**Hand-over after the customer visit: teaching delta robot**

A group of technical colleges and robotics clubs wants a small parallel-link delta robot: driven arms above, and a platform below that stays level as it moves. Students will program it for pick-and-place and light assembly. The buyers have a lathe, a mill, a saw and a welder, and want to make most spare parts themselves. They take 10 robots a year.

What they need:

- **Load:** 1.5 kg at the platform, gripper included.
- **Working space:** at least 250 mm across and 140 mm high. At its lowest level, 300 mm must stay free between tool face and table for gripper, fixture and work.
- **Pace:** the full load carried 200 mm sideways in 1 s.
- **Tools:** theirs have a 25 mm round shank with flats.
- **Space:** it stands on a table, within 1.1 x 1.1 m and 1.2 m high, with controls and its own cables. It may be bolted down with M8.
- **Mass:** 50 kg at most; two people carry it.
- **Supply:** a 120 V outlet, 250 W at most for the robot itself. Students also want two earthed outlets on it for a laptop and a lamp, 2 A together.
- **Control:** commands over USB, and one switched 24 V output and one input for the gripper.
- **Start:** it must know its position at switch-on, without a search run.
- **Stop:** an emergency stop button within reach. After a stop or a power cut the loaded platform may sink, but no faster than 0.2 m/s.
- **Surroundings:** a dry indoor workshop, 10 to 35 °C. Nobody will oil it on a schedule.

## Design

## What the load asks of one arm

The platform carries 1.5 kg, and about 0.8 kg of its own parts, wrist shafts and half the rods: 2.3 kg, or 22.6 N. Near the edge of the working space, the nearest leg takes about 0.76 of that on the arm's full length: 0.76 × 22.6 N × 0.2 m = 3.4 N·m.

Carrying the load 200 mm sideways in 1 s turns an arm by up to about 60°, high in the working space. With half the time for speeding up, that is 4.2 rad/s². The motor's rotor, iron and copper, seen through 51:1, counts for 0.24 kg·m² (½ × (0.42 kg × 0.019² m² + 0.13 kg × 0.0165² m²) × 51²), the load and the arm's own parts for 0.11. That adds 0.35 × 4.2 = 1.5 N·m. Even with both at their worst together, the arm needs 4.9 N·m.

## Arm length against room

The shoulders sit 150 mm from the centre and the wrists 50 mm. Arms of 200 mm and rods of 400 mm, turning from -30° to 73°, reach a cylinder 300 mm across and 164 mm high, from 281 to 445 mm under the shoulders.

| Choice | Taken | Weighed | Why it loses |
|---|---|---|---|
| Arm and rod | 200 and 400 mm | 150 and 300 mm | at 250 mm across, only about 70 mm high |
| | | 250 mm arm | its elbow reaches about 410 mm; the rails' inner faces are at 400 |
| Drive | gearmotor in line, 5 N·m | 3 N·m gearmotor | holding alone takes 3.4 N·m |
| Rod joints | shafts in ball bearings, with cross pins | steel rod ends | they tilt about 13°; 125 mm sideways on a 400 mm rod asks 18° |
| Motor seats | faced after welding | blocks bolted to raw beams | 0.5 mm out over a 31 mm seat puts pins 100 mm apart 1.6 mm out of level |
| Stopped load | motors shorted | holding brakes | longer, heavier motors; the brief allows sinking |

## A frame that hangs three motors true

Four 50 mm square tubes make a 900 mm ring on four posts. Three flat tubes, 50 x 25 x 2 mm, form a triangle inside it, and each motor lies along its own beam. The longest spans 800 mm. With the whole mechanism, its load and half the controller at its middle, about 190 N, it sags 190 × 800³ / (48 × 210,000 × 29,600) = 0.33 mm.

The motor's torque twists the beam, so a closed tube suits. A steel pad is welded under each beam. All three pads are faced and reamed in one set-up, before the posts go on. Two dowels then place each motor block, and two M6 screws hold it. Spacers inside the beam keep the screws from crushing it.

The shoulders come to 808 mm above the table. The tool face is 26 mm under the wrists, so 808 - 445 - 26 = 337 mm stays free.

## Shoulder: overhung, balanced, stopped

The gearmotor is bought: 24 V, 2.2 A, 5 N·m rated, 6 N·m peak. The arm overhangs its 12 mm shaft. About 33 N acts 53 mm ahead of the front bearing, and the two bearings are 9 mm apart, so the rear one carries 33 × 53 / 9 = 194 N and the front one 194 + 33 = 227 N. That is light against a static rating of about 1,400 N each, but any play in them grows along the arm.

A keyed collar carries the arm. A plug centres the two and stops on the shaft's tip, which sets the arm's plane. Pockets from above and below lighten the arm. At 12 N·m the pocketed section sees 60 N × 144 mm / 404 mm³ = 21 MPa.

A steel half disc behind the axis gives 0.71 kg × 9.81 × 0.094 m = 0.66 N·m, which in mid-swing a little more than balances the arm, its elbow shaft and half its rods. Rubber stops at -32° and about 74.5° lie just outside the working range.

## Parallelograms that need no oil

Each elbow and wrist has an 8 mm shaft in two shielded ball bearings. Two rods, 100 mm apart, turn on 4 mm shoulder screws in dry-running flanged bushes. A shim picked at assembly leaves 0.02 to 0.08 mm of end play. The platform is a flat three-armed star with a 25 mm bore and two M4 set screws for the tool.

## Ten a year: materials and processes

Ten robots a year pay for no moulds or dies. Shapes come from bar, tube and plate.

| Pieces | Material | Process and what it asks |
|---|---|---|
| Rails, posts, beams | mild steel S235 tube | sawn, welded, coated; straight mitres |
| Feet, block seats | S235 plate | laser-cut; seats faced after welding |
| Backing plates under the block screws' heads | aluminium 6061-T6 | laser-cut, drilled |
| Motor blocks, arms, wrist blocks, star | aluminium 6061-T6 | milled; bores that must agree in one set-up |
| Collars | 6061-T6 | turned, drilled, keyway cut through |
| Rods | 6061-T6 bar | sawn, ends milled, both eyes reamed together |
| Cross shafts | steel C45 | turned, bearing seat ground |
| Stems, sleeves, shaft ends, hub plugs, spacers | 11SMnPb30 | turned from bar |
| Counterweights | 11SMnPb30 | milled |
| Thrust washers | stainless 303 | turned, both faces ground |
| Stop pads and buffers | NBR | cut from sheet and tube |
| Box, lid | steel DC01 | laser-cut, bent, coated |
| Box plates | aluminium 5052-H32 | laser-cut, flat |
| Circuit boards | FR4 | etched, populated |

Bearings, bushes, rod pins, sensors, power supply, fans and fittings are bought.

## Knowing and losing position

An encoder on each motor counts. An absolute Hall sensor round each output shaft gives the arm's angle at switch-on and then checks the count. The emergency stop cuts motor power but leaves the encoders live. A relay on each servo board then shorts its motor.

## Controls and cables on top

The box rests on one rail and one beam, with boards and supply on two plates that lift out from above. One 20 mm conduit runs to each motor over the frame. Five clips keep the two longer conduits off the counterweights. No cable runs along a moving link. The two outlets hang under a rail, with a 2 A fuse of their own.

## Order of assembly and service

1. Weld the top, machine its seats, add posts and feet, coat.
2. Screw each gearmotor to its block and hang it; the arm later covers those screws.
3. Build each leg on the bench, push it on its shaft until the plug stops it, and lock it.
4. Screw the star under the three wrist blocks.
5. Wire and test the box on the bench, mount it, lay the conduits and close the lid.

A leg comes off again by its two collar set screws and its two screws in the star.

## Check against the brief

- **Load, 1.5 kg:** met; 3.4 N·m to hold at the edge, 5 rated.
- **Working space, 250 x 140 mm:** met, 300 x 164 mm.
- **Free height, 300 mm:** met, 337 mm.
- **200 mm in 1 s:** 4.9 N·m by calculation, 5 rated; to be tested.
- **Tool shank, 25 mm:** the 25 mm H7 bore fits; the buyers must say whether their flats suit set screws 120° apart.
- **Space:** met, about 1,000 x 975 x 1,052 mm over conduits, stop button and lid screws; the feet take M8.
- **Mass, 50 kg:** met by estimate, 41 kg.
- **120 V, 250 W:** motors 3 × 24 × 2.2 = 158 W and fans 10 W leave 82 W for losses, boards and gripper; at the motors' 2.7 A limit, 194 W, only 46 W. To be measured; the limit must drop if the total passes 250 W.
- **Outlets:** met, two earthed, fused at 2 A together.
- **Stop button within reach:** not shown. It sits 959 mm above the table; on one over 741 mm high it passes ISO 13850's 1.7 m above the floor. We must ask for the table's height; a higher one needs the button on a post.
- **USB, gripper port, position at switch-on:** provided; the firmware is still to be written and tested.
- **Sinking, 0.2 m/s:** about 0.1 m/s estimated; to be tested.
- **No scheduled oiling:** met at the joints by shielded bearings and dry-running bushes; the gearheads' maker must confirm grease for life.
- **Dry room, 10 to 35 °C:** open; the motors' heat at 2.2 A in 35 °C air must be measured.
- **10 a year, most spares made by the buyers:** met for most turned, milled and sawn pieces. Laser-cut and bent sheet, ground shafts and washers, and the boards come from outside, and facing the seats needs a mill that can carry the 900 mm top.

These weak spots stay open:

- Half a degree of gear backlash is 200 × 0.0087 = 1.7 mm at the elbow, so fine assembly needs guiding fixtures. Whether that suits their light assembly is for the buyers to say.
- Nothing holds a stopped load; the brief allows that only if the sinking test passes.
- Shorting a motor at full speed may put about 12 N·m on the gearhead for a moment, and the one we order is rated for just that. Before ordering, the torque must be worked out from the winding's resistance; above 12 N·m, a stronger gearhead is needed.

One I don't accept: a mains cut releases the gripper output, and a part could then fall on a student's hand. So the port's specification asks for a gripper that holds its part without current, such as one that a spring closes. The buyers haven't yet confirmed that theirs do.

design.py (build123d, millimetres) builds the pieces and their assembly, and ends with product, the parts list, where each made piece names the folder of its shop programs. Its other words: bodies: what moves as one, the first standing still; joins: how the copies of a body hold; joints: a tree, each at 0 in the pose drawn; stops: copies that meet at the end of a range; loops: pins that close a linkage; couples: gears, screws, belts and cables; order: each copy with the way it comes from, and how far; show: about six seconds of the product at work; yearly: how many are made in a year; spec: the ratings, loads, sizes and flows of such a product; drives: what moves each axis; tools: tool points with their payload; harnesses: wires and cables with their ends, holds and runs, cut to length. Part 1 of 3:

FILE: design.py
"""Three-axis delta robot, 200 mm arms and 400 mm rods, in a welded frame with its controller on top."""

from math import acos, asin, atan2, cos, degrees, hypot, radians, sin, tan

from build123d import *


# Linkage
LEGS = (30, 150, 270)  # bearings of the three arms
BASE_R, ARM_L, ROD_L, PLATFORM_R = 150, 200, 400, 50
ROD_PITCH, PIN_SWING = 100, 42
POSE = 18
ARM_UP, ARM_DOWN = -30, 73  # the controller's limits, toward which it slows the arms
LEAD = 0.5  # lead-in chamfers
SLIP, RUN, PRESS = 0.02, 0.04, 0.025  # play of a slip and of a running fit, and a press fit's interference
CLEAR = {3: 3.4, 4: 4.5, 5: 5.5, 6: 6.6}
PITCH = {3: 0.5, 4: 0.7, 5: 0.8, 6: 1, 8: 1.25}

# Frame
FRAME_W = 900
FRAME_H = 900
TUBE, TUBE_R = 50, 4
TUBE_WALL = 1.5
VENT_D, VENT_X = 3, -290
FOOT_W, FOOT_T, FOOT_R, FOOT_PITCH, FOOT_HOLE = 100, 5, 8, 76, 9  # it stands free; the holes take M8 into a table
POST_L = FRAME_H - TUBE - FOOT_T
RAIL_Y = (FRAME_W - TUBE) / 2
INSIDE = FRAME_W / 2 - TUBE
BEAM_W, BEAM_H, BEAM_R = 50, 25, 3
BEAM_WALL = 2
SPARE_D = 5
SPARE_HOLES = {"short": [(1, 105), (15, 131)], "slant": [], "long": [(13, 79), (-15, 79)]}
BEAM_MEET = (BASE_R * (1 + cos(radians(60))) - BEAM_W / 2) / sin(radians(60))
BEAM_ENDS = {  # (place along the shoulder axis, mitre) of each end
    "short": ((-BEAM_MEET, -30), (BEAM_MEET, 30)),
    "slant": ((-(INSIDE - BASE_R * sin(radians(30))) / cos(radians(30)), 30), (BEAM_MEET, 30)),
    "long": ((-INSIDE, 0), (INSIDE, 0)),
}

# Motor block; places along the shoulder axis count from the arm's middle
BLOCK_W, BLOCK_T, BLOCK_RISE = 75, 31, 67
BLOCK_FRONT = -44
BLOCK_WALL = 10  # in front of the gear case, which is sunk in the block
CASE_PLAY = 1
FACE_CBORE_D, FACE_CBORE = 9.5, 5.5
BLOCK_SCREWS, BLOCK_TAP = [(-13, -65), (13, -65)], 15  # M6 through the beam
BLOCK_DOWELS, DOWEL_IN = [(-16, -51), (16, -51)], 8
DOWEL_D, DOWEL_L, DOWEL_DEEP = 4, 14, 10  # H7 in block and seat
SEAT_W, SEAT_T, SEAT_CHANNEL = 44, 4, 56  # a pad welded under each beam; all three are faced and reamed in one set-up
SEAT_Y, SEAT_RISE = BLOCK_FRONT - BLOCK_T / 2, BLOCK_RISE - SEAT_T
SPACER_D, SPACER_HOLE = 10, 10.5  # keeps the screws from crushing the beam
SPACER_L = BEAM_H - BEAM_WALL
BACKING_W, BACKING_L, BACKING_T, BACKING_Y = 54, 62, 8, -77
SHOULDER_Z = FRAME_H - BEAM_H - BLOCK_RISE
FACE_Z = BLOCK_FRONT - BLOCK_WALL

# Gearmotor with the usual face of a 56 mm planetary head; z = 0 is that face
CASE_D, CASE_END = 56, -44
ADAPTER_D, ADAPTER_END = 58, -75
CAN_D, CAN_END = 56, -200
BELL_D, BELL_END, BELL_RIM, BELL_GROOVE = 55, -207, 1.5, 1.5
CAP_D, CAP_END = 55, -226
PILOT_D, PILOT_H, FACE_PCD, FACE_TAP = 32, 4, 45, 10  # four M5
OUTPUT_D, OUTPUT_L = 12, 36
KEY_W, KEY_L, KEY_Z, KEY_IN_SHAFT, KEY_IN_HUB = 4, 20, 24, 2.5, 1.8  # DIN 6885 A
KEY_FLOOR = OUTPUT_D / 2 - KEY_IN_SHAFT
OUTPUT_BEARING, OUTPUT_SEATS = (12, 24, 6), (-2, -11)  # 6901
MOTOR_BEARING, MOTOR_SEATS = (8, 22, 7), (ADAPTER_END, BELL_END)  # 608
MODULE, SUN_TEETH, RING_TEETH = 0.8, 17, 46  # three like stages, 51:1 in all
STAGE_RATIO = 1 + RING_TEETH / SUN_TEETH
SUN_D, RING_D = MODULE * SUN_TEETH, MODULE * RING_TEETH
STAGE_Z, STAGE_L, CARRIER_D, CARRIER_T, PLANET_L = -13, 10, 34, 3.5, 6
CAN_WALL, MAGNET_T, MAGNET_ARC = 4, 4.5, 120  # the can is the yoke of two ferrite Y30 segments
CORE_D, CORE_Z, CORE_L, CORE_SLOTS = 38, -168, 78, 12
SLOT_D, SLOT_R, SLOT_MOUTH, COIL_D, COIL_L = 5, 14, 1.6, 33, 10  # half-closed slots in 0.5 mm laminations
COMMUTATOR_D, COMMUTATOR_L, BRUSH, BRUSH_Z = 18, 16, (12, 6, 8), -187
DISC_D, DISC_Z, CAP_WALL = 30, -216, 1.5  # 500 lines and an index
PLUG_BOSS, PLUG_R = (20, 16, 12), 36  # Micro-Fit socket on the encoder cap

# Arm, collar and counterweight
ARM_T, ARM_H, HUB_D, BOSS_D, ARM_BLEND = 20, 18, 48, 31, 8
POCKET_FROM, POCKET_TO, POCKET_W, POCKET_DEEP = 33, 177, 13, 6
UPPER_POCKET_FROM = 56  # leaves a land for the buffer
SPIGOT_D, SPIGOT_H, SPIGOT_DEEP = 18, 2.9, 3  # head of the plug that centres the collar on the hub, and its recess
HUB_FLOOR = SPIGOT_DEEP - ARM_T / 2
HUB_PLUG_L = HUB_FLOOR - FACE_Z - OUTPUT_L  # it stops on the shaft's tip and sets the arm's plane; faced to suit its motor within 0.05
FLANGE_T, FLANGE_PCD = 6, 37
COLLAR_D, COLLAR_L = 26, 32
GRUB_Z, GRUB_ANGLES, GRUB_L = -27, (90, 180), (5, 6)  # M6; the first bears on the key, the second on the shaft
STEM_ANGLE = 159
FLANGE_ANGLE = STEM_ANGLE - 135
STEM_D, STEM_SEAT = 10, 23
STEM_L, STEM_SOCKET = 75, 20  # it bottoms in an H7 socket at each end
STEM_FROM = STEM_SEAT - STEM_SOCKET
WEIGHT_D, WEIGHT_T, WEIGHT_AT, WEIGHT_RISE, WEIGHT_PIN = 80, 38, 94, 19, 66
WEIGHT_SEAT = STEM_FROM + STEM_L - WEIGHT_AT
HUB_PIN, HUB_PIN_DEEP = 13, 18  # under the collar's flange; the two cross pins clock the weight
SPRING_PIN_D, SPRING_PIN_L, SPRING_PIN_WALL, SPRING_PIN_SLOT = 3, 16, 0.6, 0.4  # ISO 8752

# Absolute angle sensor of each arm, in the block's pilot bore; z = 0 is the block's front
SENSOR_D, SENSOR_BORE, SENSOR_T, SENSOR_SUNK = PILOT_D - 0.1, 21, 6, 5
SENSOR_TAB, SENSOR_TAB_FROM, SENSOR_ANGLE = (25, 10, 3), 14, -60  # between two of the motor's screws
SENSOR_M, SENSOR_SCREW_R, SENSOR_TAP = 3, 24, 6.5
SENSOR_LEAD_D, SENSOR_LEAD_R, SENSOR_LEAD_HOLE = 3, 34, 5  # its lead leaves through the block
SENSOR_RING = (OUTPUT_D + 0.1, 20, 5)  # sintered magnet ring, bonded on the shaft with epoxy, flush with the sensor, its mark toward the key
LEAD_TAPE_Z, LEAD_TAPE_ANGLES = (-145, -100), (52, 65, -52)  # where it is taped to each can, outward from the top
LEAD_TURN_Z, LEAD_TURN_R = -172, 20  # it turns there into the conduit's mouth

# End stops. They take an arm that creeps or sinks; the angle sensor keeps it from reaching them at speed.
BUFFER_ANGLE, BUFFER_ALONG = -32, 43  # the arm's back meets it before a rod can meet the block
BUFFER_D, BUFFER_BORE, BUFFER_L = 20, 11.5, 12  # rubber, stretched over its pin
STOP_PIN_D, STOP_PIN_L, STOP_PIN_IN, STOP_PIN_DEEP = 12, 60, 16, 18  # ISO 8734
STOP_PIN_BORE = STOP_PIN_D - PRESS  # P7
PAD, PAD_R, PAD_AT, PAD_T, PAD_SUNK, PAD_PLAY = (20, 30), 7, 69, 8, 6, 0.6  # rubber, in the weight's flat side
STOP_X, STOP_Y = BEAM_W / 2 - BEAM_R, BLOCK_RISE + BEAM_R  # the beam's corner, which the pad meets
PAD_ANGLE = 180 - STEM_ANGLE + degrees(atan2(STOP_Y, STOP_X) - asin((WEIGHT_RISE + PAD_T - PAD_SUNK + BEAM_R) / hypot(STOP_X, STOP_Y)))

# Cross shafts and rods
BEARING, BEARING_RING, BEARING_FLANGE = (8, 19, 6), 11.5, (22, 1.5)
BEARING_BORE = BEARING[1] - 0.01  # M7
BEARING_SPAN = ARM_T + 2 * BEARING_FLANGE[1]
SLEEVE_D, SLEEVE_NOSE, NOSE_L = 13, 11, 1.5
END_D, END_L, END_FLAT = 13, 18, 4.5
END_BORE = 6
END_Z = (ROD_PITCH - END_L) / 2
SLEEVE_GAP, SLEEVE_M = 0.4, 3  # each sleeve is pushed against its bearing and locked there by a set screw
SLEEVE_L = END_Z - BEARING_SPAN / 2 - SLEEVE_GAP
ROD_D, ROD_FLAT, ROD_TIP, ROD_NECK = 9.5, 6.6, 10, 11
ROD_SEAT = 13  # the flat under the pin's head is a notch, and the tip stays round on that side
PIN_D, PIN_L, PIN_M, PIN_THREAD, PIN_NECK, PIN_HEAD = 4, 16, 3, 7, (2.2, 1.5), (7, 3)  # shoulder screw
PIN_PILOT, PIN_PASS = 6, 3.1  # its shoulder is sunk through shaft end and cross shaft, and takes the bending
BUSH_D, BUSH_L, BUSH_FLANGE, EYE_LEAD = 5.5, 4, (9.5, 0.75), 0.2  # a dry-running bush from each side of an H7 eye; the flanges take thrust and tilt
EYE_T = ROD_FLAT + 2 * BUSH_FLANGE[1]
SHIM, END_PLAY = (4, 8, 0.3), 0.05  # DIN 988; its thickness is picked at assembly for 0.02 to 0.08 of end play
THRUST_D, THRUST_BORE = 17, 4.1
THRUST_T = PIN_L - PIN_PILOT - EYE_T - END_PLAY - SHIM[2]
ROD_SLOPE = degrees(acos((BASE_R + ARM_L * cos(radians(POSE)) - PLATFORM_R) / ROD_L))
WRIST_Z = SHOULDER_Z - ARM_L * sin(radians(POSE)) - ROD_L * sin(radians(ROD_SLOPE))

# Platform
WRIST_W, WRIST_TOP, WRIST_FOOT = 29, 14, 19
WRIST_BEVEL, WRIST_CHIN, TAIL_L, TAIL_H, TAIL_BLEND = 5, 8, 31, 11, 3.5
STAR_T, STAR_D, STAR_BORE, STAR_REACH, STAR_W = 8, 43, 25, 50, 16
STAR_CORNER, STAR_BLEND = 2.5, 5
STAR_SCREWS, STAR_CBORE_D, STAR_CBORE = (25, 43.5), 6.5, 3.3
STAR_SEAT, STAR_KEY, STAR_PLAY, STAR_TAP = 1, 23, 0.1, 6.5  # each arm of the star is keyed into its block
TOOL_SCREWS, TOOL_M, TOOL_SCREW_L = (60, 180), 4, 8  # two set screws grip a tool's 25 mm shank on its flats
STAR_Z = WRIST_Z - WRIST_FOOT + STAR_SEAT - STAR_T

# Controller; places count from the middle of the box's underside
BOX_X, BOX_Y = -300, -254
BOX_W, BOX_L, BOX_H = 300, 400, 141
SHEET, BEND_R, CORNER_GAP = 1.5, 1.5, 0.5
LID_TOP, LID_H, LID_PLAY = 147.5, 20, 0.6
LID_W, LID_L = BOX_W + 2 * (SHEET + LID_PLAY), BOX_L + 2 * (SHEET + LID_PLAY)
LUG_W, LUG_REACH, LUG_Y, LUG_HOLE = 24, 20, 175, 12  # four lugs bent in from the long walls carry the lid
LUG_Z = LID_TOP - SHEET
LID_SCREWS = [(a * (BOX_W / 2 - LUG_HOLE), b * LUG_Y) for a in (-1, 1) for b in (-1, 1)]
RIVET_NUT = (7, 10, 1, 12, 5.5)  # M5: hole, head, head's height, depth, thread
BOX_WASHER = (5.3, 10, 1)  # ISO 7089
BOX_Z = FRAME_H + RIVET_NUT[2]
RAIL_FIX_X, BEAM_FIX_X = (-390, -185), (-357, -185)  # in the frame; a driver reaches them past the fitted plates
BOX_SCREWS = [(x - BOX_X, y - BOX_Y) for y, places in ((-RAIL_Y, RAIL_FIX_X), (-BASE_R, BEAM_FIX_X)) for x in places]
FAN_W, FAN_T, FAN_PITCH, FAN_BORE, FAN_HUB, FAN_FLANGE, FAN_STRUT = 120, 25, 105, 116, 42, 4, 3.4
FAN_Y, FAN_Z, FAN_OPENING = (-89, 89), 64, 106
GUARD_WIRE, GUARD_RINGS, GUARD_RISE = 1.8, (12, 19, 26, 33, 40, 47, 54), 3
VENTS, VENT_SLOT, VENT_PITCH, VENT_AT = 18, (5, 60), 12, (-55, 85)  # air leaves by the outer wall
INLET_AT, INLET_CUT, INLET_PITCH, INLET_T, INLET_DEEP = (120, 80), (27.5, 47.5), 40, 3, 24  # IEC 60320 C14
INLET_PINS = {"L": (-7, -15.5), "N": (7, -15.5), "PE": (0, -11.5)}
ROCKER_Y, TAB = 14, (0.8, 4.8, 8)
SWITCH_TABS = [(x, ROCKER_Y + y) for y in (-3.5, 3.5) for x in (-4, 4)]
FUSE_AT, FUSE_M, FUSE_DEEP, FUSE_TABS = (168, 80), 12, 32, (0, -5)  # the service socket's own fuse; end and side contact
EARTH_AT = [(72, 96), (72, 76), (125, 30), (72, 56), (72, 116)]  # a stud of its own for each lead: inlet, supply, socket, frame and lid
LID_EARTH, STUD_L, RING_T = (-100, 20), 12, 0.8
FRAME_EARTH, FRAME_EARTH_HOLE = (-134, 10), 14  # a stud on the rail comes up through the floor
STUD_RIM, STUD_RISE = 0.75, 0.8  # flange of a weld stud, ISO 13918
TOOTHED = (4.3, 8, 0.5)
STOP_AT, STOP_HOLE, STOP_BLOCKS = (-40, 58), 22.3, (-5, 5)  # emergency stop with two contacts, clear of the plates' way out
RESET_AT, RESET_HOLE = (STOP_AT[0], 108), 16.2
GLAND_X, GLAND_Z, GLAND_M = (-58, 60, -22), 70, 20  # one conduit fitting a motor
CORD_GLAND_AT, CORD_GLAND_M, CORD_D = (-110, 25), 12, 5.7
CONDUIT_D, CONDUIT_BORE = 20, 14
CLIP_AT = [(-425, 231, 42, 0), (-41, 230, -28, 0), (117, 66, -82, 0), (-118, 100, 147, 2), (0, -156, 65, 1)]  # place, turn and posts under it
CLIP_W, CLIP_T, CLIP_LINER, CLIP_WIDE, CLIP_ARC = 12, 0.8, 1.5, 14.4, 299  # rubber-lined P-clip
CLIP_BEND, CLIP_HOLE, CLIP_SCREW, CLIP_END, CLIP_LEGS = 1.5, 5.3, 15.5, 21.5, 1.8
CLIP_Z = CONDUIT_D / 2 + CLIP_LINER + CLIP_T
CLIP_STUD_L, CLIP_POST = 10, (8, 30, 8, 10)  # M5; the post's flats, height, stud and tapped depth
CONDUIT_WAYS = [  # from the box to each motor; a number is that of a clip
    [(-363, -2, 967), (-387, 23, 951), (-422, 37, 929), (-457, 50, 914), (-504, 93, 912), (-513, 152, 912), (-466, 200, 912), 1,
     (-370, 296, 912), (-325, 334, 912), (-266, 346, 912), (-214, 328, 912), (-146, 290, 912), 2, (15, 202, 912), (58, 168, 912),
     (98, 118, 913), 3, (120, 14, 908), (137, -26, 884), (168, -64, 857), (205, -82, 845)],
    [(-246, 0, 966), (-263, 45, 956), (-269, 95, 950), (-250, 146, 943), (-214, 184, 923), (-170, 210, 884), (-132, 232, 862), (-88, 232, 851), (-46, 238, 846)],
    [(-326, -5, 970), (-340, 30, 970), (-338, 80, 970), (-304, 131, 973), (-250, 150, 973), (-170, 130, 973), 4, (-75, 69, 973), (-35, 23, 973),
     (0, -33, 968), (12, -97, 954), 5, (-30, -195, 924), (-65, -203, 883), (-111, -193, 853)],
]
CORD_WAY = (  # to the fans, and from them to the service socket
    [(-402, -8, 923), (-378, 0, 919), (-340, -16, 912), (-254, -46, 906), (-171, -44, 908), (-143, -46, 916), (-136, -70, 927), (-138, -120, 937)],
    [(-138, -403, 936), (-143, -456, 919), (-147, -476, 891), (-156, -494, 865), (-166, -484, 842)],
)
STRAP_Z, STRAP_W, STRAP_T, STRAP_TAIL = -165, 4.8, 1.2, 9
TAPE_W, TAPE_D = 19, CAN_D + 0.6  # wound on the can under the tie
STRAP_ANGLES, CAP_ANGLES = (-15, -2, 15), (-15, -18, 15)  # of tie and socket, outward from the top of each motor
PLATE, PLATE_AT, PLATE_T = (126, 338), (59, -3), 2  # mounting plate of the boards
PLATE_NOTCH = (30, 15, 7)  # round a box screw
SUPPLY_PLATE, SUPPLY_PLATE_AT = (115, 250), (-64, -33)  # each plate lifts out by itself after four screws from above
BOARD_PLATE_POSTS = [(x, y) for x in (3, 115) for y in (-151, 124)]
SUPPLY_PLATE_POSTS = [(x, y) for x in (-114, -14) for y in (-151, 85)]
PLATE_POSTS = BOARD_PLATE_POSTS + SUPPLY_PLATE_POSTS
POST_M4, POST_M3, CLINCH_M4 = (7.1, 10), (4.2, 8), (5.4, 7.9, 2)  # clinched standoffs and nuts
PLATE_Z = POST_M4[1]
SUPPLY, SUPPLY_AT, SUPPLY_STEP = (215, 115, 30), (SUPPLY_PLATE_AT[0], -36), 17
SUPPLY_HOLES = [(x, y) for x in (-75, 75) for y in (-25, 25)]
TERMINALS, TERMINAL_PITCH, TERMINAL_Z = 9, 9.5, 17
BOARD_T, BOARD_HOLE, BOARD_EDGE, BOARD_CORNER = 1.6, 3.2, 4.5, 2
BOARD_Z = PLATE_Z + POST_M3[1]
SERVO_BOARD, SERVO_AT = (96, 72), [(58, -25), (58, 125), (58, 50)]
HUB_BOARD, HUB_AT, HUB_OVERHANG = (96, 132), (58, -132), 28  # USB, stop relay, fuses, brake chopper and tool port
SERVO_PLUGS = {"J1": (39, 14), "J2": (-39, 7), "J3": (-40, -18), "J4": (40, -8), "J7": (-34, -30)}  # pin 1 of supply, motor, encoder, bus and sensor
HUB_PLUGS = {"J1": (-39, 3), "J2": (-6, 33), "J3": (10, 33), "J4": (26, 33), "J5": (31, -2), "J6": (31, -12), "J7": (31, -22),
             "J8": (20, -9), "J9": (20, -21), "J10": (-16, -27)}  # supply, three axes, three buses, two fans, buttons
USB_X, USB_CUT, TOOL_X, TOOL_CUT, PORT_RISE = -15, (15, 14), 24, (19, 14), 5.5  # USB type B, and a pluggable 3.81 terminal
MOUNT, MOUNT_SLOT = (12.5, 12.5, 3.4), (3.2, 1.3)  # tie mounts
MOUNT_AT = [(114, -72), (114, 3), (114, 78), (3, 15), (3, -75)]
STRIP, STRIP_AT = (35, 82, 25), (-170, -414)  # service socket under the rail
STRIP_RAKE = 7  # its end leans back from the face
STRIP_OUTLETS, NEMA_PITCH, NEMA_DEEP = (30, 6), 12.7, 18  # NEMA 5-15R
NEMA_SLOTS, NEMA_EARTH, NEMA_EARTH_AT, NEMA_EARTH_DEEP = ((2, 7), (2, 8.6)), 5.3, 11.9, 22  # live and neutral slot; the earth pin's hole
STRIP_NOTCH, STRIP_NOTCH_D, STRIP_NOTCH_Y = (3, 10, 2.5), 5, -21  # a spare cord outlet in its seam
STRIP_SCREWS, STRIP_PILOT, STRIP_FLOOR = [(x, -24) for x in (-10, 10)], 2.8, 10

CAP_HEADS = {3: (5.5, 2.5), 4: (7, 3), 5: (8.5, 4), 6: (10, 5)}  # ISO 4762: head, key
PAN_HEADS = {3: (5.6, 2.4), 3.5: (6.6, 2.9), 4: (8, 3.1)}  # ISO 7045: head, height
NUTS = {3: (5.5, 2.4), 4: (7, 3.2), 5: (8, 4.7)}  # ISO 4032

UP = (Align.CENTER, Align.CENTER, Align.MIN)
DOWN = (Align.CENTER, Align.CENTER, Align.MAX)


def polar(r, angle):
    return r * cos(radians(angle)), r * sin(radians(angle))


def board_holes(size, overhang=0):
    x, y = size[0] / 2 - BOARD_EDGE, size[1] / 2 - BOARD_EDGE
    return [(-x, overhang - y), (x, overhang - y), (-x, y), (x, y)]


BUFFER_AT = tuple(Vector(BUFFER_ALONG, -(ARM_H + BUFFER_D) / 2).rotate(Axis.Z, BUFFER_ANGLE))[:2]
SENSOR_SCREW, SENSOR_LEAD = polar(SENSOR_SCREW_R, SENSOR_ANGLE), polar(SENSOR_LEAD_R, SENSOR_ANGLE)
FACE_HOLES = [polar(FACE_PCD / 2, 90 * k) for k in range(4)]
FLANGE_HOLES = [polar(FLANGE_PCD / 2, FLANGE_ANGLE + 90 * k) for k in range(4)]
STAR_HOLES = [polar(r, 120 * k) for k in range(3) for r in STAR_SCREWS]
FAN_HOLES = [(x * FAN_PITCH / 2, y * FAN_PITCH / 2) for x in (-1, 1) for y in (-1, 1)]
SERVO_HOLES, HUB_HOLES = board_holes(SERVO_BOARD), board_holes(HUB_BOARD, HUB_OVERHANG)
BOARD_POSTS = [(u + x, v + y) for u, v in SERVO_AT for x, y in SERVO_HOLES] + [(HUB_AT[0] + x, HUB_AT[1] + y) for x, y in HUB_HOLES]
SUPPLY_SCREWS = [(SUPPLY_AT[0] - y, SUPPLY_AT[1] + x) for x, y in SUPPLY_HOLES]
TERMINAL_Y = [3 - SUPPLY[1] / 2 + (k + 0.5) * TERMINAL_PITCH for k in range(TERMINALS)]

# Openings of the box, wall by wall: (place along the wall, height, diameter) or (place, height, width, tall, corner)
BOX_CUTS = {
    "+x": [(y, FAN_Z, FAN_OPENING) for y in FAN_Y] + [(y + a, FAN_Z + b, CLEAR[4]) for y in FAN_Y for a, b in FAN_HOLES],
    "-x": [(VENT_AT[0] + (k - (VENTS - 1) / 2) * VENT_PITCH, VENT_AT[1], *VENT_SLOT, 2) for k in range(VENTS)]
    + [(*INLET_AT, *INLET_CUT, 2), (*FUSE_AT, FUSE_M + 0.4)] + [(*p, 4) for p in EARTH_AT]
    + [(INLET_AT[0] + s * INLET_PITCH / 2, INLET_AT[1], CLEAR[3]) for s in (-1, 1)],
    "+y": [(x, GLAND_Z, GLAND_M + 0.4) for x in GLAND_X] + [(*CORD_GLAND_AT, CORD_GLAND_M + 0.4)],
    "-y": [(*STOP_AT, STOP_HOLE), (*RESET_AT, RESET_HOLE)]
    + [(HUB_AT[0] + x, BOARD_Z + BOARD_T + PORT_RISE, *cut, 1) for x, cut in ((USB_X, USB_CUT), (TOOL_X, TOOL_CUT))],
    "floor": [(*p, POST_M4[0]) for p in PLATE_POSTS] + [(*FRAME_EARTH, FRAME_EARTH_HOLE)]
    + [(*p, CLEAR[6]) for p in BOX_SCREWS],  # a size up, for the welded frame
}
LID_CUTS = {"floor": [(*p, CLEAR[5]) for p in LID_SCREWS] + [(LID_EARTH[0], -LID_EARTH[1], 4)]}  # a size up, for the bends
PLATE_CUTS = ([(*p, CLEAR[4]) for p in BOARD_PLATE_POSTS] + [(*p, POST_M3[0]) for p in BOARD_POSTS]
              + [(x + (PLATE_NOTCH[0] - PLATE_NOTCH[1]) / 2, y, *PLATE_NOTCH) for x, y in BOX_SCREWS if x > 0])
SUPPLY_PLATE_CUTS = [(*p, CLEAR[4]) for p in SUPPLY_PLATE_POSTS + SUPPLY_SCREWS]


def turned(*corners):
    """A half section of (radius, z) corners, revolved about z."""
    with BuildPart() as piece:
        with BuildSketch(Plane.XZ):
            Polygon(*corners, align=None)
        revolve(axis=Axis.Z)
    return piece.part


def ring(bore, outside, length, edge=0):
    with BuildPart() as piece:
        with BuildSketch():
            Circle(outside / 2)
            Circle(bore / 2, mode=Mode.SUBTRACT)
        extrude(amount=length)
        if edge:
            chamfer(piece.edges().filter_by(GeomType.CIRCLE).group_by(SortBy.RADIUS)[-1], edge)
    return piece.part


def openings(cuts):
    with BuildSketch() as sketch:
        for a, b, *size in cuts:
            with Locations((a, b)):
                if len(size) == 1:
                    Circle(size[0] / 2)
                else:
                    RectangleRounded(*size)
    return sketch.sketch


# Frame


def tube_section(w, h, wall, r):
    with BuildSketch() as section:
        RectangleRounded(w, h, r)
        RectangleRounded(w - 2 * wall, h - 2 * wall, r - wall, mode=Mode.SUBTRACT)
    return section.sketch


def make_rail():
    with BuildPart() as rail:
        with BuildSketch(Plane.YZ):
            add(tube_section(TUBE, TUBE, TUBE_WALL, TUBE_R))
        extrude(amount=FRAME_W / 2, both=True)
        for side in (-1, 1):
            split(bisect_by=Plane((side * RAIL_Y, 0, 0), z_dir=(-side, 1, 0)))
        with Locations((VENT_X, 0, 0)):
            Cylinder(VENT_D / 2, TUBE, align=DOWN, mode=Mode.SUBTRACT)
    return rail.part


def make_box_rail():
    with BuildPart() as rail:
        add(make_rail())
        with Locations(*[(-x, 0, 0) for x in RAIL_FIX_X]):
            Cylinder(RIVET_NUT[0] / 2, TUBE, align=UP, mode=Mode.SUBTRACT)
        with Locations(*[(-STRIP_AT[0] - x, -STRIP_AT[1] - y - RAIL_Y, 0) for x, y in STRIP_SCREWS]):
            Cylinder(STRIP_PILOT / 2, TUBE, align=DOWN, mode=Mode.SUBTRACT)
    return rail.part


def make_post():
    with BuildPart() as post:
        with BuildSketch():
            add(tube_section(TUBE, TUBE, TUBE_WALL, TUBE_R))
        extrude(amount=POST_L)
    return post.part


def make_foot():
    with BuildPart() as foot:
        with BuildSketch():
            RectangleRounded(FOOT_W, FOOT_W, FOOT_R)
            Circle(FOOT_HOLE / 2, mode=Mode.SUBTRACT)  # vents the post
            with GridLocations(FOOT_PITCH, FOOT_PITCH, 2, 2):
                Circle(FOOT_HOLE / 2, mode=Mode.SUBTRACT)
        extrude(amount=FOOT_T)
    return foot.part


def beam(kind):
    with BuildPart() as tube:
        with BuildSketch(Plane.XZ):
            add(tube_section(BEAM_W, BEAM_H, BEAM_WALL, BEAM_R))
        extrude(amount=FRAME_W / 2, both=True)
        for way, (y, mitre) in zip((1, -1), BEAM_ENDS[kind]):
            split(bisect_by=Plane((0, y, 0), z_dir=(-way * tan(radians(mitre)), way, 0)))
        with Locations(*BLOCK_SCREWS):
            Cylinder(CLEAR[6] / 2, BEAM_H, align=DOWN, mode=Mode.SUBTRACT)
            Cylinder(SPACER_HOLE / 2, BEAM_H, align=UP, mode=Mode.SUBTRACT)
        with Locations(*BLOCK_DOWELS):
            Cylinder(DOWEL_D / 2, BEAM_H, align=DOWN, mode=Mode.SUBTRACT)
        for place in SPARE_HOLES[kind]:
            with Locations(place):
                Cylinder(SPARE_D / 2, BEAM_H, align=DOWN, mode=Mode.SUBTRACT)
    return tube.part


def make_short_beam():
    return beam("short")


def make_slant_beam():
    return beam("slant")


def make_long_beam():
    with BuildPart() as tube:
        add(beam("long"))
        with Locations(*[(0, x, 0) for x in BEAM_FIX_X]):
            Cylinder(RIVET_NUT[0] / 2, BEAM_H, align=UP, mode=Mode.SUBTRACT)
    return tube.part


def make_block_seat():
    holes = [(x, y - SEAT_Y, d) for places, d in ((BLOCK_SCREWS, CLEAR[6]), (BLOCK_DOWELS, DOWEL_D)) for x, y in places]
    return flat_plate((SEAT_W, BLOCK_T), 2, SEAT_T, holes)


def make_beam_spacer():
    return ring(CLEAR[6], SPACER_D, SPACER_L, LEAD)


def make_backing_plate():
    with BuildPart() as plate:
        with BuildSketch():
            RectangleRounded(BACKING_W, BACKING_L, 2)
            with Locations(*[(x, y - BACKING_Y) for x, y in BLOCK_SCREWS]):
                Circle(CLEAR[6] / 2, mode=Mode.SUBTRACT)
        extrude(amount=BACKING_T)
    return plate.part


# Shoulder. Pieces on a joint have z along its axis, x outward and y downward.


def block_outline():
    with BuildSketch() as outline:
        with Locations((0, -BLOCK_RISE)):
            Rectangle(BLOCK_W, BLOCK_RISE + BLOCK_W / 2, align=(Align.CENTER, Align.MIN))
    return outline.sketch


def make_motor_block():
    with BuildPart() as block:
        extrude(block_outline(), amount=-BLOCK_T)
        with Locations((0, -SEAT_RISE)):
            Box(SEAT_CHANNEL, SEAT_T, BLOCK_T, align=(Align.CENTER, Align.MAX, Align.MAX), mode=Mode.SUBTRACT)
        pilot, recess = PILOT_D / 2, (CASE_D + CASE_PLAY) / 2
        add(turned((0, 0), (pilot, 0), (pilot, LEAD - BLOCK_WALL), (pilot + LEAD, -BLOCK_WALL), (recess, -BLOCK_WALL),
                   (recess, LEAD - BLOCK_T), (recess + LEAD, -BLOCK_T), (0, -BLOCK_T)), mode=Mode.SUBTRACT)
        with Locations(*FACE_HOLES):
            CounterBoreHole(CLEAR[5] / 2, FACE_CBORE_D / 2, FACE_CBORE, BLOCK_WALL)
        with Locations(*[Location((x, -SEAT_RISE, y - BLOCK_FRONT), (90, 0, 0)) for x, y in BLOCK_SCREWS]):
            Hole(6 / 2, BLOCK_TAP)
            Hole((6 - PITCH[6]) / 2, BLOCK_TAP + 3 * PITCH[6])
        with Locations(*[Location((x, -SEAT_RISE, y - BLOCK_FRONT), (90, 0, 0)) for x, y in BLOCK_DOWELS]):
            Hole(DOWEL_D / 2, DOWEL_DEEP)
        with Locations(BUFFER_AT):
            CounterSinkHole(STOP_PIN_BORE / 2, STOP_PIN_BORE / 2 + LEAD, STOP_PIN_DEEP, 90)
        with Locations(SENSOR_SCREW):
            Hole(SENSOR_M / 2, SENSOR_TAP)
            Hole((SENSOR_M - PITCH[SENSOR_M]) / 2, SENSOR_TAP + 3 * PITCH[SENSOR_M])
        with Locations(SENSOR_LEAD):
            Hole(SENSOR_LEAD_HOLE / 2)
        with Locations(Location((*SENSOR_LEAD, -BLOCK_T), (180, 0, 0))):
            CounterSinkHole(SENSOR_LEAD_HOLE / 2, SENSOR_LEAD_HOLE / 2 + LEAD, BLOCK_WALL, 90)
    return block.part


def make_angle_sensor():
    with BuildPart() as sensor:
        with Locations((SENSOR_TAB_FROM, 0)):
            Box(*SENSOR_TAB, align=(Align.MIN, Align.CENTER, Align.MIN))
        fillet(sensor.edges().filter_by(Axis.Z).group_by(Axis.X)[-1], 0.4 * SENSOR_TAB[1])
        with Locations((0, 0, -SENSOR_SUNK)):
            Cylinder(SENSOR_D / 2, SENSOR_T, align=UP)
        chamfer(sensor.edges().group_by(Axis.Z)[0], LEAD)
        Hole(SENSOR_BORE / 2)
        with Locations((SENSOR_SCREW_R, 0)):
            Hole(CLEAR[SENSOR_M] / 2)
    return sensor.part


def make_sensor_ring():
    return ring(*SENSOR_RING, 0.3)


def make_stop_buffer():
    return ring(BUFFER_BORE, BUFFER_D, BUFFER_L)


def make_collar():
    bore, boss, flange = OUTPUT_D / 2, COLLAR_D / 2, HUB_D / 2
    with BuildPart() as collar:
        add(turned((bore, -LEAD), (bore + LEAD, 0), (flange - LEAD, 0), (flange, -LEAD), (flange, -FLANGE_T), (boss, -FLANGE_T),
                   (boss, LEAD - COLLAR_L), (boss - LEAD, -COLLAR_L), (bore + LEAD, -COLLAR_L), (bore, LEAD - COLLAR_L)))
        with Locations(*FLANGE_HOLES):
            Hole(CLEAR[4] / 2, FLANGE_T)
        with Locations(*[Pos(0, 0, GRUB_Z + ARM_T / 2) * radial(angle) for angle in GRUB_ANGLES]):
            Cylinder(6 / 2, boss, align=UP, mode=Mode.SUBTRACT)
        with BuildSketch():  # keyway, DIN 6885
            Rectangle(KEY_W, bore + KEY_IN_HUB, align=(Align.CENTER, Align.MIN))
        extrude(amount=COLLAR_L, both=True, mode=Mode.SUBTRACT)
    return collar.part


def hub_plug_profile():
    nose, head, under = (OUTPUT_D - SLIP) / 2, (SPIGOT_D - SLIP) / 2, HUB_PLUG_L - SPIGOT_H
    return [(nose - LEAD, 0), (nose, LEAD), (nose, under), (head, under), (head, HUB_PLUG_L - LEAD), (head - LEAD, HUB_PLUG_L)]


def make_hub_plug():
    return turned((0, 0), *hub_plug_profile(), (0, HUB_PLUG_L))


def radial(angle, r=0):
    """A place whose z points away from the joint's axis."""
    return Rot(0, 0, angle) * Pos(r, 0, 0) * Rot(0, 90, 0)


def bearing_seat():
    """One bore for both flanged bearings of a cross shaft."""
    seat, face = BEARING_BORE / 2, ARM_T / 2
    half = [(0, face), (seat + LEAD, face), (seat, face - LEAD)]
    return turned(*half, *[(r, -z) for r, z in reversed(half)])


def arm_outline():
    with BuildSketch() as outline:
        Circle(HUB_D / 2)
        Rectangle(ARM_L, ARM_H, align=(Align.MIN, Align.CENTER))
        with Locations((ARM_L, 0)):
            Circle(BOSS_D / 2)
        fillet([v for v in outline.vertices() if abs(v.Y) > 1], ARM_BLEND)
        with PolarLocations(STEM_SEAT + ARM_H / 2, 1, STEM_ANGLE):  # flat for the stem's bore
            Rectangle(ARM_H, ARM_H, mode=Mode.SUBTRACT)
    return outline.sketch


def pocket_outline(side):
    start = UPPER_POCKET_FROM if side > 0 else POCKET_FROM
    with BuildSketch(Plane.XZ.offset(side * ARM_H / 2)) as outline:
        with Locations(((start + POCKET_TO) / 2, 0)):
            SlotOverall(POCKET_TO - start, POCKET_W)
    return outline.sketch


def make_upper_arm():
    with BuildPart() as arm:
        extrude(arm_outline(), amount=ARM_T / 2, both=True)
        for side in (-1, 1):
            extrude(pocket_outline(side), amount=-side * POCKET_DEEP, mode=Mode.SUBTRACT)
        seat = bearing_seat()
        with Locations((ARM_L, 0)):
            add(seat, mode=Mode.SUBTRACT)
        with Locations((0, 0, -ARM_T / 2)):
            Cylinder(SPIGOT_D / 2, SPIGOT_DEEP, align=UP, mode=Mode.SUBTRACT)
        with Locations(*FLANGE_HOLES):
            Hole(4 / 2)
        with Locations(radial(STEM_ANGLE, STEM_SEAT)):
            CounterSinkHole(STEM_D / 2, STEM_D / 2 + LEAD, STEM_SOCKET, 90)
        with Locations(Location((*polar(HUB_PIN, STEM_ANGLE), -ARM_T / 2), (180, 0, 0))):
            Hole(SPRING_PIN_D / 2, HUB_PIN_DEEP)
    return arm.part


def make_stem():
    with BuildPart() as stem:
        Cylinder((STEM_D - SLIP) / 2, STEM_L, align=UP)
        chamfer(stem.edges().filter_by(GeomType.CIRCLE), LEAD)
        with Locations(Location((0, 0, HUB_PIN - STEM_FROM), (0, 90, 0)), Location((0, 0, WEIGHT_PIN - STEM_FROM), (90, 0, 0))):
            Hole(SPRING_PIN_D / 2)
    return stem.part


def weight_outline():
    with BuildSketch() as outline:
        Circle(WEIGHT_D / 2)
        Rectangle(WEIGHT_D, WEIGHT_D, align=(Align.CENTER, Align.MIN), mode=Mode.SUBTRACT)
    return outline.sketch


def pad_pocket():
    with BuildSketch(Plane.XZ) as outline:
        with Locations((PAD_AT - WEIGHT_AT, 0)):
            RectangleRounded(*PAD, PAD_R)
    return outline.sketch


def make_counterweight():
    with BuildPart() as weight:
        extrude(weight_outline(), amount=WEIGHT_T / 2, both=True)
        with Locations(Location((WEIGHT_SEAT, -WEIGHT_RISE, 0), (0, -90, 0))):
            Cylinder(STEM_D / 2, WEIGHT_D / 2, align=UP, mode=Mode.SUBTRACT)
        extrude(pad_pocket(), amount=PAD_SUNK, mode=Mode.SUBTRACT)
        with Locations(Location((WEIGHT_PIN - WEIGHT_AT, 0, 0), (-90, 0, 0))):
            Hole(SPRING_PIN_D / 2)
    return weight.part


def make_stop_pad():
    with BuildPart() as pad:
        with BuildSketch():
            RectangleRounded(PAD[0] - PAD_PLAY, PAD[1] - PAD_PLAY, PAD_R)
        extrude(amount=PAD_T)
    return pad.part


# Parallelograms and platform


def shaft_profile():
    r, tip, end = (BEARING[0] - 0.01) / 2, (END_BORE - SLIP) / 2, END_Z + END_L  # g6 in the bearings
    return [(0, end), (tip - LEAD, end), (tip, end - LEAD), (tip, END_Z), (r - 0.3, END_Z), (r, END_Z - 0.3)]


def make_cross_shaft():
    with BuildPart() as shaft:
        add(turned(*shaft_profile(), *[(r, -z) for r, z in reversed(shaft_profile())]))
        with Locations(*[Location((0, END_FLAT, s * ROD_PITCH / 2), (-90, 0, 0)) for s in (-1, 1)]):
            CounterBoreHole(PIN_PASS / 2, PIN_D / 2, PIN_PILOT)
    return shaft.part


def make_sleeve():
    bore, nose, r = BEARING[0] / 2, SLEEVE_NOSE / 2, SLEEVE_D / 2  # the nose bears on the inner ring alone
    with BuildPart() as sleeve:
        add(turned((bore, 0), (nose, 0), (nose, NOSE_L - 1), (r, NOSE_L), (r, SLEEVE_L - LEAD), (r - LEAD, SLEEVE_L), (bore, SLEEVE_L)))
        with Locations(Pos(0, 0, SLEEVE_L / 2) * radial(-90)):
            Cylinder(SLEEVE_M / 2, r, align=UP, mode=Mode.SUBTRACT)
    return sleeve.part


def make_shaft_end():
    with BuildPart() as end:
        add(ring(END_BORE, END_D, END_L, LEAD))
        chamfer(end.edges().filter_by(GeomType.CIRCLE).group_by(SortBy.RADIUS)[0].sort_by(Axis.Z)[0], LEAD)
        with Locations((0, END_FLAT, 0)):
            Box(END_D, END_D, END_L, align=(Align.CENTER, Align.MIN, Align.MIN), mode=Mode.SUBTRACT)
        with Locations(Location((0, 0, END_L / 2), (-90, 0, 0))):
            Cylinder(PIN_D / 2, END_D, align=UP, mode=Mode.SUBTRACT)
            Cylinder(PIN_M / 2, END_D, align=DOWN, mode=Mode.SUBTRACT)
    return end.part


def make_thrust_washer():
    return ring(THRUST_BORE, THRUST_D, THRUST_T)


def make_rod_bush():
    bore, seat, flange, lip = PIN_D / 2, (BUSH_D + PRESS) / 2, BUSH_FLANGE[0] / 2, BUSH_FLANGE[1]
    return turned((bore, lip - BUSH_L), (seat - 0.3, lip - BUSH_L), (seat, lip - BUSH_L + LEAD), (seat, 0), (flange, 0), (flange, lip), (bore, lip))


def make_rod():
    with BuildPart() as rod:
        with BuildSketch(Plane.YZ):
            Circle(ROD_D / 2)
        extrude(amount=ROD_L / 2 + ROD_TIP, both=True)
        with BuildSketch(Plane.XZ):
            for side, pitch, length in ((1, ROD_L, ROD_SEAT), (-1, ROD_L + ROD_TIP - ROD_NECK, ROD_TIP + ROD_NECK)):
                with Locations(*[(end * pitch / 2, side * (ROD_FLAT + ROD_D) / 2) for end in (-1, 1)]):
                    Rectangle(length, ROD_D)
        extrude(amount=ROD_D, both=True, mode=Mode.SUBTRACT)
        with Locations(*[Rot(turn, 0, 0) * Pos(end * ROD_L / 2, 0, ROD_FLAT / 2) for end in (-1, 1) for turn in (0, 180)]):
            CounterSinkHole(BUSH_D / 2, BUSH_D / 2 + EYE_LEAD, ROD_FLAT, 90)
    return rod.part


def wrist_outline():
    w, tail = WRIST_W / 2, WRIST_FOOT - TAIL_H
    with BuildSketch() as outline:
        Polygon((-TAIL_L, WRIST_FOOT), (-TAIL_L, tail), (-w, tail), (-w, WRIST_BEVEL - WRIST_TOP), (WRIST_BEVEL - w, -WRIST_TOP),
                (w - WRIST_BEVEL, -WRIST_TOP), (w, WRIST_BEVEL - WRIST_TOP), (w, WRIST_FOOT - WRIST_CHIN), (w - WRIST_CHIN, WRIST_FOOT), align=None)
        fillet(outline.vertices().sort_by_distance((-w, tail, 0))[0], TAIL_BLEND)
    return outline.sketch


def make_wrist_block():
    with BuildPart() as block:
        extrude(wrist_outline(), amount=ARM_T / 2, both=True)
        add(bearing_seat(), mode=Mode.SUBTRACT)
        with BuildSketch(Plane.XZ.offset(-WRIST_FOOT)):
            with Locations((STAR_REACH - PLATFORM_R + STAR_PLAY / 2, 0)):
                RectangleRounded(STAR_REACH, STAR_W + STAR_PLAY, STAR_CORNER, align=(Align.MAX, Align.CENTER))
            with Locations((-STAR_KEY, 0)):
                Rectangle(TAIL_L, ARM_T, align=(Align.MAX, Align.CENTER))
        extrude(amount=STAR_SEAT, mode=Mode.SUBTRACT)
        with Locations(*[Location((r - PLATFORM_R, WRIST_FOOT - STAR_SEAT, 0), (-90, 0, 0)) for r in STAR_SCREWS]):
            Hole(3 / 2, STAR_TAP)
            Hole((3 - PITCH[3]) / 2, STAR_TAP + 3 * PITCH[3])
    return block.part


def star_outline():
    with BuildSketch() as outline:
        Circle(STAR_D / 2)
        with PolarLocations(STAR_REACH / 2, 3):
            RectangleRounded(STAR_REACH, STAR_W, STAR_CORNER)
        fillet([v for v in outline.vertices() if Vector(v).length < STAR_D / 2 + 1], STAR_BLEND)
    return outline.sketch


def make_star_plate():
    with BuildPart() as star:
        extrude(star_outline(), amount=STAR_T)
        bore = STAR_BORE / 2  # H7, centres the tool
        add(turned((0, 0), (bore + LEAD, 0), (bore, LEAD), (bore, STAR_T), (0, STAR_T)), mode=Mode.SUBTRACT)
        with Locations(*[Location((x, y, 0), (180, 0, 0)) for x, y in STAR_HOLES]):
            CounterBoreHole(CLEAR[3] / 2, STAR_CBORE_D / 2, STAR_CBORE)
        with Locations(*[Pos(0, 0, STAR_T / 2) * radial(angle) for angle in TOOL_SCREWS]):
            Cylinder(TOOL_M / 2, STAR_D, align=UP, mode=Mode.SUBTRACT)
    return star.part


# Gearmotor, bought as one unit


def make_gear_case():
    seat, chamber = OUTPUT_BEARING[1] / 2, STAGE_Z + 1
    front, rear = OUTPUT_SEATS[0], OUTPUT_SEATS[1] + OUTPUT_BEARING[2]
    pilot = (PILOT_D - SLIP) / 2
    with BuildPart() as case:
        add(turned((seat, PILOT_H), (pilot - LEAD, PILOT_H), (pilot, PILOT_H - LEAD), (pilot, 0), (CASE_D / 2 - LEAD, 0), (CASE_D / 2, -LEAD),
                   (CASE_D / 2, CASE_END), (RING_D / 2, CASE_END), (RING_D / 2, chamber), (seat, chamber), (seat, rear),
                   (seat - 1.5, rear), (seat - 1.5, front), (seat, front)))
        with Locations(*FACE_HOLES):
            Hole(5 / 2, FACE_TAP)
    return case.part


def planet_carrier():
    with BuildPart() as carrier:
        Cylinder(CARRIER_D / 2, CARRIER_T, align=DOWN)
        with BuildSketch(Plane.XY.offset(-CARRIER_T)):
            with PolarLocations((RING_D + SUN_D) / 4, 3):
                Circle((RING_D - SUN_D) / 4 - RUN)
        extrude(amount=-PLANET_L)
    return carrier.part


def make_planet_stage():
    with BuildPart() as stage:
        add(planet_carrier())
        Cylinder(SUN_D / 2, PLANET_L, align=UP)  # the sun of the next stage
    return stage.part


def make_output_shaft():
    carrier = planet_carrier()
    with BuildPart() as shaft:
        with Locations((0, 0, STAGE_Z)):
            add(carrier)
            Cylinder((OUTPUT_D - SLIP) / 2, OUTPUT_L - STAGE_Z, align=UP)
            Cylinder(OUTPUT_D / 2 + 1.5, OUTPUT_SEATS[1] - STAGE_Z - RUN, align=UP)
        chamfer(shaft.edges().group_by(Axis.Z)[-1], LEAD)
        with BuildSketch(Plane.XZ.offset(-KEY_FLOOR)):
            with Locations((0, KEY_Z)):
                SlotOverall(KEY_L, KEY_W, rotation=90)
        extrude(amount=-KEY_W, mode=Mode.SUBTRACT)
    return shaft.part


def make_output_bearing():
    return ring(*OUTPUT_BEARING, 0.3)


def make_motor_bearing():
    return ring(*MOTOR_BEARING, 0.3)


def make_motor_adapter():
    r, seat, floor = ADAPTER_D / 2, MOTOR_BEARING[1] / 2, ADAPTER_END + MOTOR_BEARING[2]
    return turned((RING_D / 2, CASE_END), (r - LEAD, CASE_END), (r, CASE_END - LEAD), (r, ADAPTER_END + 1), (r - 1, ADAPTER_END),
                  (seat, ADAPTER_END), (seat, floor), (seat - 2, floor), (seat - 2, floor + 6), (RING_D / 2, floor + 6))


def make_motor_can():
    return ring(CAN_D - 2 * CAN_WALL, CAN_D, ADAPTER_END - CAN_END)


def make_motor_magnet():
    r = CAN_D / 2 - CAN_WALL
    with BuildPart() as magnet:
        with BuildSketch(Plane.XZ):
            with Locations((r, CORE_Z)):
                Rectangle(MAGNET_T, CORE_L, align=(Align.MAX, Align.MIN))
        revolve(axis=Axis.Z, revolution_arc=MAGNET_ARC)
    return magnet.part

def make_armature():
    pinion = STAGE_Z - 3 * STAGE_L
    with BuildPart() as armature:
        with BuildSketch(Plane.XY.offset(CORE_Z)):
            Circle(CORE_D / 2)
            with PolarLocations(SLOT_R, CORE_SLOTS):
                Circle(SLOT_D / 2, mode=Mode.SUBTRACT)
                Rectangle(CORE_D / 2, SLOT_MOUTH, align=(Align.MIN, Align.CENTER), mode=Mode.SUBTRACT)
        extrude(amount=CORE_L)
        with Locations((0, 0, pinion)):
            Cylinder((MOTOR_BEARING[0] - RUN) / 2, pinion - DISC_Z + 6, align=DOWN)
            Cylinder(SUN_D / 2, PLANET_L, align=UP)
    return armature.part


def make_winding():
    with BuildPart() as winding:
        with BuildSketch(Plane.XY.offset(CORE_Z)):
            with PolarLocations(SLOT_R, CORE_SLOTS):
                Circle(SLOT_D / 2 - 0.2)
        extrude(amount=CORE_L)
        with Locations((0, 0, CORE_Z - COIL_L), (0, 0, CORE_Z + CORE_L)):
            Cylinder(COIL_D / 2, COIL_L, align=UP)
        fillet(winding.edges().group_by(Axis.Z)[0] + winding.edges().group_by(Axis.Z)[-1], COIL_L / 2)
        with Locations((0, 0, CORE_Z - COIL_L)):
            Cylinder(COMMUTATOR_D / 2 - RUN, COMMUTATOR_L, align=DOWN)
        Cylinder(MOTOR_BEARING[0] / 2, -CAN_END, align=DOWN, mode=Mode.SUBTRACT)
    return winding.part


def make_brush():
    with BuildPart() as brush:
        with Locations((COMMUTATOR_D / 2, 0, BRUSH_Z)):
            Box(*BRUSH, align=(Align.MIN, Align.CENTER, Align.CENTER))
    return brush.part


def make_end_bell():
    reach = COMMUTATOR_D / 2 + BRUSH[0] / 2
    with BuildPart() as bell:
        with Locations((0, 0, BELL_END)):
            Cylinder(BELL_D / 2, CAN_END - BELL_END, align=UP)
        fillet(bell.edges().group_by(Axis.Z)[0], 1)
        with BuildSketch(Plane.XY.offset(CAN_END - BELL_RIM)):
            Circle(BELL_D)
            Circle(BELL_D / 2 - 1, mode=Mode.SUBTRACT)
        extrude(amount=-BELL_GROOVE, mode=Mode.SUBTRACT)
        Cylinder(MOTOR_BEARING[1] / 2, -BELL_END, align=DOWN, mode=Mode.SUBTRACT)
        with Locations((reach + 2, 0, CAN_END), (-reach - 2, 0, CAN_END)):  # brush holders
            Box(BRUSH[0], BRUSH[1] + 4, BRUSH_Z - CAN_END + BRUSH[2] / 2 + 2, align=UP)
        with Locations((reach, 0, BRUSH_Z), (-reach, 0, BRUSH_Z)):
            Box(*BRUSH, mode=Mode.SUBTRACT)
    return bell.part


def make_encoder_disc():
    bore = MOTOR_BEARING[0] / 2
    return turned((bore, 0.5), (DISC_D / 2, 0.5), (DISC_D / 2, 0), (bore + 3, 0), (bore + 3, -5), (bore, -5))


def make_encoder_reader():
    with BuildPart() as reader:
        with Locations((0, -DISC_D / 2 - 2, BELL_END)):
            Box(20, 11, BELL_END - DISC_Z + 4, align=DOWN)
        with Locations((0, 0, DISC_Z)):
            Cylinder(DISC_D / 2 + 1, 2.5, mode=Mode.SUBTRACT)
    return reader.part


def make_encoder_cap():
    with BuildPart() as cap:
        with Locations((0, 0, BELL_END)):
            Cylinder(CAP_D / 2, BELL_END - CAP_END, align=DOWN)
            fillet(cap.edges().group_by(Axis.Z)[0], 2)
            Cylinder(CAP_D / 2 - CAP_WALL, BELL_END - CAP_END - CAP_WALL, align=DOWN, mode=Mode.SUBTRACT)
    return cap.part


def make_motor_socket():
    with BuildPart() as socket:
        with BuildSketch(Plane.XY.offset(CAP_END)):
            with Locations((0, 2.5 - PLUG_R)):
                RectangleRounded(*PLUG_BOSS[:2], 2)
            Circle(CAP_D / 2, mode=Mode.SUBTRACT)
        extrude(amount=PLUG_BOSS[2])
        with Locations((0, -PLUG_R, CAP_END + PLUG_BOSS[2])):
            Box(13.2, 7.2, 6.5, align=DOWN, mode=Mode.SUBTRACT)  # Micro-Fit 2x4
    return socket.part


def make_can_tape():
    return ring(CAN_D, TAPE_D, TAPE_W)


def make_conduit_tie():
    with BuildPart() as tie:
        for grow, mode in ((STRAP_T, Mode.ADD), (0, Mode.SUBTRACT)):
            can, hose, apart = TAPE_D / 2 + grow, CONDUIT_D / 2 + grow, (TAPE_D + CONDUIT_D) / 2
            lean = degrees(asin((can - hose) / apart))
            (ax, ay), (bx, by) = polar(can, -lean), polar(hose, -lean)
            with BuildSketch():
                with BuildLine():
                    ThreePointArc((ax, ay), (0, can), (-ax, ay))
                    Line((-ax, ay), (-bx, by - apart))
                    ThreePointArc((-bx, by - apart), (0, -apart - hose), (bx, by - apart))
                    Line((bx, by - apart), (ax, ay))
                make_face()
            extrude(amount=STRAP_W / 2, both=True, mode=mode)
        with Locations(radial(20, TAPE_D / 2 + STRAP_T / 2)):
            Box(STRAP_W + 2, 6, 5, align=UP)  # ratchet head
            Box(STRAP_W, STRAP_T, STRAP_TAIL, align=UP)  # cut tail
    return tie.part


# Controller


def tray(w, l, h, cuts):
    """A floor with four walls bent up; the long walls cover the ends of the short ones."""
    bend = SHEET + BEND_R
    with BuildPart() as piece:
        for plane, span, flat, reach in ((Plane.XZ, w, l / 2 - bend, l / 2), (Plane.YZ, l, w / 2 - bend, w / 2 - SHEET - CORNER_GAP)):
            with BuildSketch(plane):
                with Locations((0, h)):
                    RectangleRounded(span, 2 * h, bend)
                    RectangleRounded(span - 2 * SHEET, 2 * (h - SHEET), BEND_R, mode=Mode.SUBTRACT)
                    Rectangle(span, h, align=(Align.CENTER, Align.MIN), mode=Mode.SUBTRACT)
            extrude(amount=flat, both=True)
            with BuildSketch(plane):  # above the corner reliefs
                with Locations(*[(s * (span - SHEET) / 2, h) for s in (-1, 1)]):
                    Rectangle(SHEET, h - bend - SHEET, align=(Align.CENTER, Align.MAX))
            extrude(amount=reach, both=True)
        walls = {"+x": Plane.YZ.offset(w / 2), "-x": Plane.YZ.offset(-w / 2), "+y": Plane.XZ.offset(-l / 2), "-y": Plane.XZ.offset(l / 2), "floor": Plane.XY}
        for wall, holes in cuts.items():
            extrude(walls[wall] * openings(holes), amount=SHEET, both=True, mode=Mode.SUBTRACT)
    return piece.part


def make_controller_box():
    with BuildPart() as box:
        add(tray(BOX_W, BOX_L, BOX_H, BOX_CUTS))
        with BuildSketch(Plane.XZ.offset(LUG_Y), Plane.XZ.offset(-LUG_Y)):
            RectangleRounded(BOX_W, 2 * LUG_Z, SHEET + BEND_R)
            RectangleRounded(BOX_W - 2 * SHEET, 2 * (LUG_Z - SHEET), BEND_R, mode=Mode.SUBTRACT)
            Rectangle(BOX_W - 2 * LUG_REACH, 2 * LUG_Z, mode=Mode.SUBTRACT)
            with Locations((0, BOX_H)):
                Rectangle(BOX_W, 2 * LUG_Z, align=(Align.CENTER, Align.MAX), mode=Mode.SUBTRACT)
        extrude(amount=LUG_W / 2, both=True)
        with Locations(*[(*p, LUG_Z) for p in LID_SCREWS]):
            Hole(CLINCH_M4[0] / 2, SHEET)
    return box.part


def make_lid():
    return tray(LID_W, LID_L, LID_H, LID_CUTS)


def flat_plate(size, corner, thickness, cuts):
    with BuildPart() as plate:
        with BuildSketch():
            RectangleRounded(*size, corner)
            add(openings(cuts), mode=Mode.SUBTRACT)
        extrude(amount=thickness)
    return plate.part


def box_plate(size, middle, cuts):
    return flat_plate(size, 3, PLATE_T, [(x - middle[0], y - middle[1], *cut) for x, y, *cut in cuts])


def make_mounting_plate():
    return box_plate(PLATE, PLATE_AT, PLATE_CUTS)


def make_supply_plate():
    return box_plate(SUPPLY_PLATE, SUPPLY_PLATE_AT, SUPPLY_PLATE_CUTS)


def make_servo_board():
    return flat_plate(SERVO_BOARD, BOARD_CORNER, BOARD_T, [(*p, BOARD_HOLE) for p in SERVO_HOLES])


def make_interface_board():
    return flat_plate(HUB_BOARD, BOARD_CORNER, BOARD_T, [(*p, BOARD_HOLE) for p in HUB_HOLES])


def make_fan_frame():
    with BuildPart() as frame:
        with BuildSketch(Plane.XY, Plane.XY.offset(FAN_T - FAN_FLANGE)):
            RectangleRounded(FAN_W, FAN_W, 6)
            with Locations(*FAN_HOLES):
                Circle(4.3 / 2, mode=Mode.SUBTRACT)
        extrude(amount=FAN_FLANGE)
        Cylinder(FAN_W / 2 - 0.2, FAN_T, align=UP)
        Cylinder(FAN_BORE / 2, FAN_T, align=UP, mode=Mode.SUBTRACT)
        with BuildSketch():
            Circle(FAN_HUB / 2)
            Rectangle(FAN_BORE + 1, 4.4)
            Rectangle(4.4, FAN_BORE + 1)
        extrude(amount=FAN_STRUT)
    return frame.part


def make_fan_rotor():
    low, high = FAN_STRUT + 0.4, FAN_T - 1
    with BuildPart() as blade:
        for r, lean, chord in ((FAN_HUB / 2 - 3, 48, 22), (FAN_BORE / 2 - 4.5, 28, 34)):
            with BuildSketch(Plane((r, 0, (low + high) / 2), (0, *polar(1, lean)), (1, 0, 0))):
                Rectangle(chord, 1.3)
        loft()
    with BuildPart() as rotor:
        with Locations((0, 0, low)):
            Cylinder(FAN_HUB / 2, high - low, align=UP)
        with PolarLocations(0, 7):
            add(blade.part)
    return rotor.part


def make_fan_guard():
    wire, eye = GUARD_WIRE / 2, Vector(FAN_HOLES[0]).length
    with BuildPart() as leg:
        with BuildSketch(Plane.XZ):
            Polygon((0, GUARD_RISE), (GUARD_RINGS[-1] + 5, GUARD_RISE), (eye - 8, 0), (eye - 3, 0), (eye - 3, GUARD_WIRE), (eye - 8, GUARD_WIRE),
                    (GUARD_RINGS[-1] + 5, GUARD_RISE + GUARD_WIRE), (0, GUARD_RISE + GUARD_WIRE), align=None)
        extrude(amount=wire, both=True)
        with Locations((eye, 0)):
            Cylinder(CLEAR[4] / 2 + GUARD_WIRE, GUARD_WIRE, align=UP)
            Hole(CLEAR[4] / 2)
    with BuildPart() as guard:
        with PolarLocations(0, 4, 45):
            add(leg.part)
        with Locations((0, 0, GUARD_RISE - wire / 2)):
            for r in GUARD_RINGS:
                Torus(r, wire)
    return guard.part


def make_power_supply():
    l, w, h = SUPPLY
    row = (l - SUPPLY_STEP) / 2
    with BuildPart() as supply:
        with Locations((-SUPPLY_STEP / 2, 0)):
            Box(l - SUPPLY_STEP, w, h, align=UP)
        Box(l, w, 1.5, align=UP)
        with Locations((row - 1, TERMINAL_Y[TERMINALS // 2])):
            Box(SUPPLY_STEP - 2, TERMINALS * TERMINAL_PITCH, TERMINAL_Z, align=UP)
            with GridLocations(0, TERMINAL_PITCH, 1, TERMINALS + 1):
                Box(SUPPLY_STEP - 2, 1.5, h - 5, align=UP)
        with Locations(*[(row, y, TERMINAL_Z) for y in TERMINAL_Y]):
            Cylinder(3.3, 2.5, align=UP)  # terminal screws
        with BuildSketch(Plane.XY.offset(h)):  # vents and fan
            with Locations((25, 0)):
                with GridLocations(8, 0, 13, 1):
                    Rectangle(4, 90)
            with Locations((38 - l / 2, 0)):
                Circle(30)
                Circle(13, mode=Mode.SUBTRACT)
        extrude(amount=-1, mode=Mode.SUBTRACT)
        with Locations(*SUPPLY_HOLES):
            Hole(4 / 2, 4)
    return supply.part
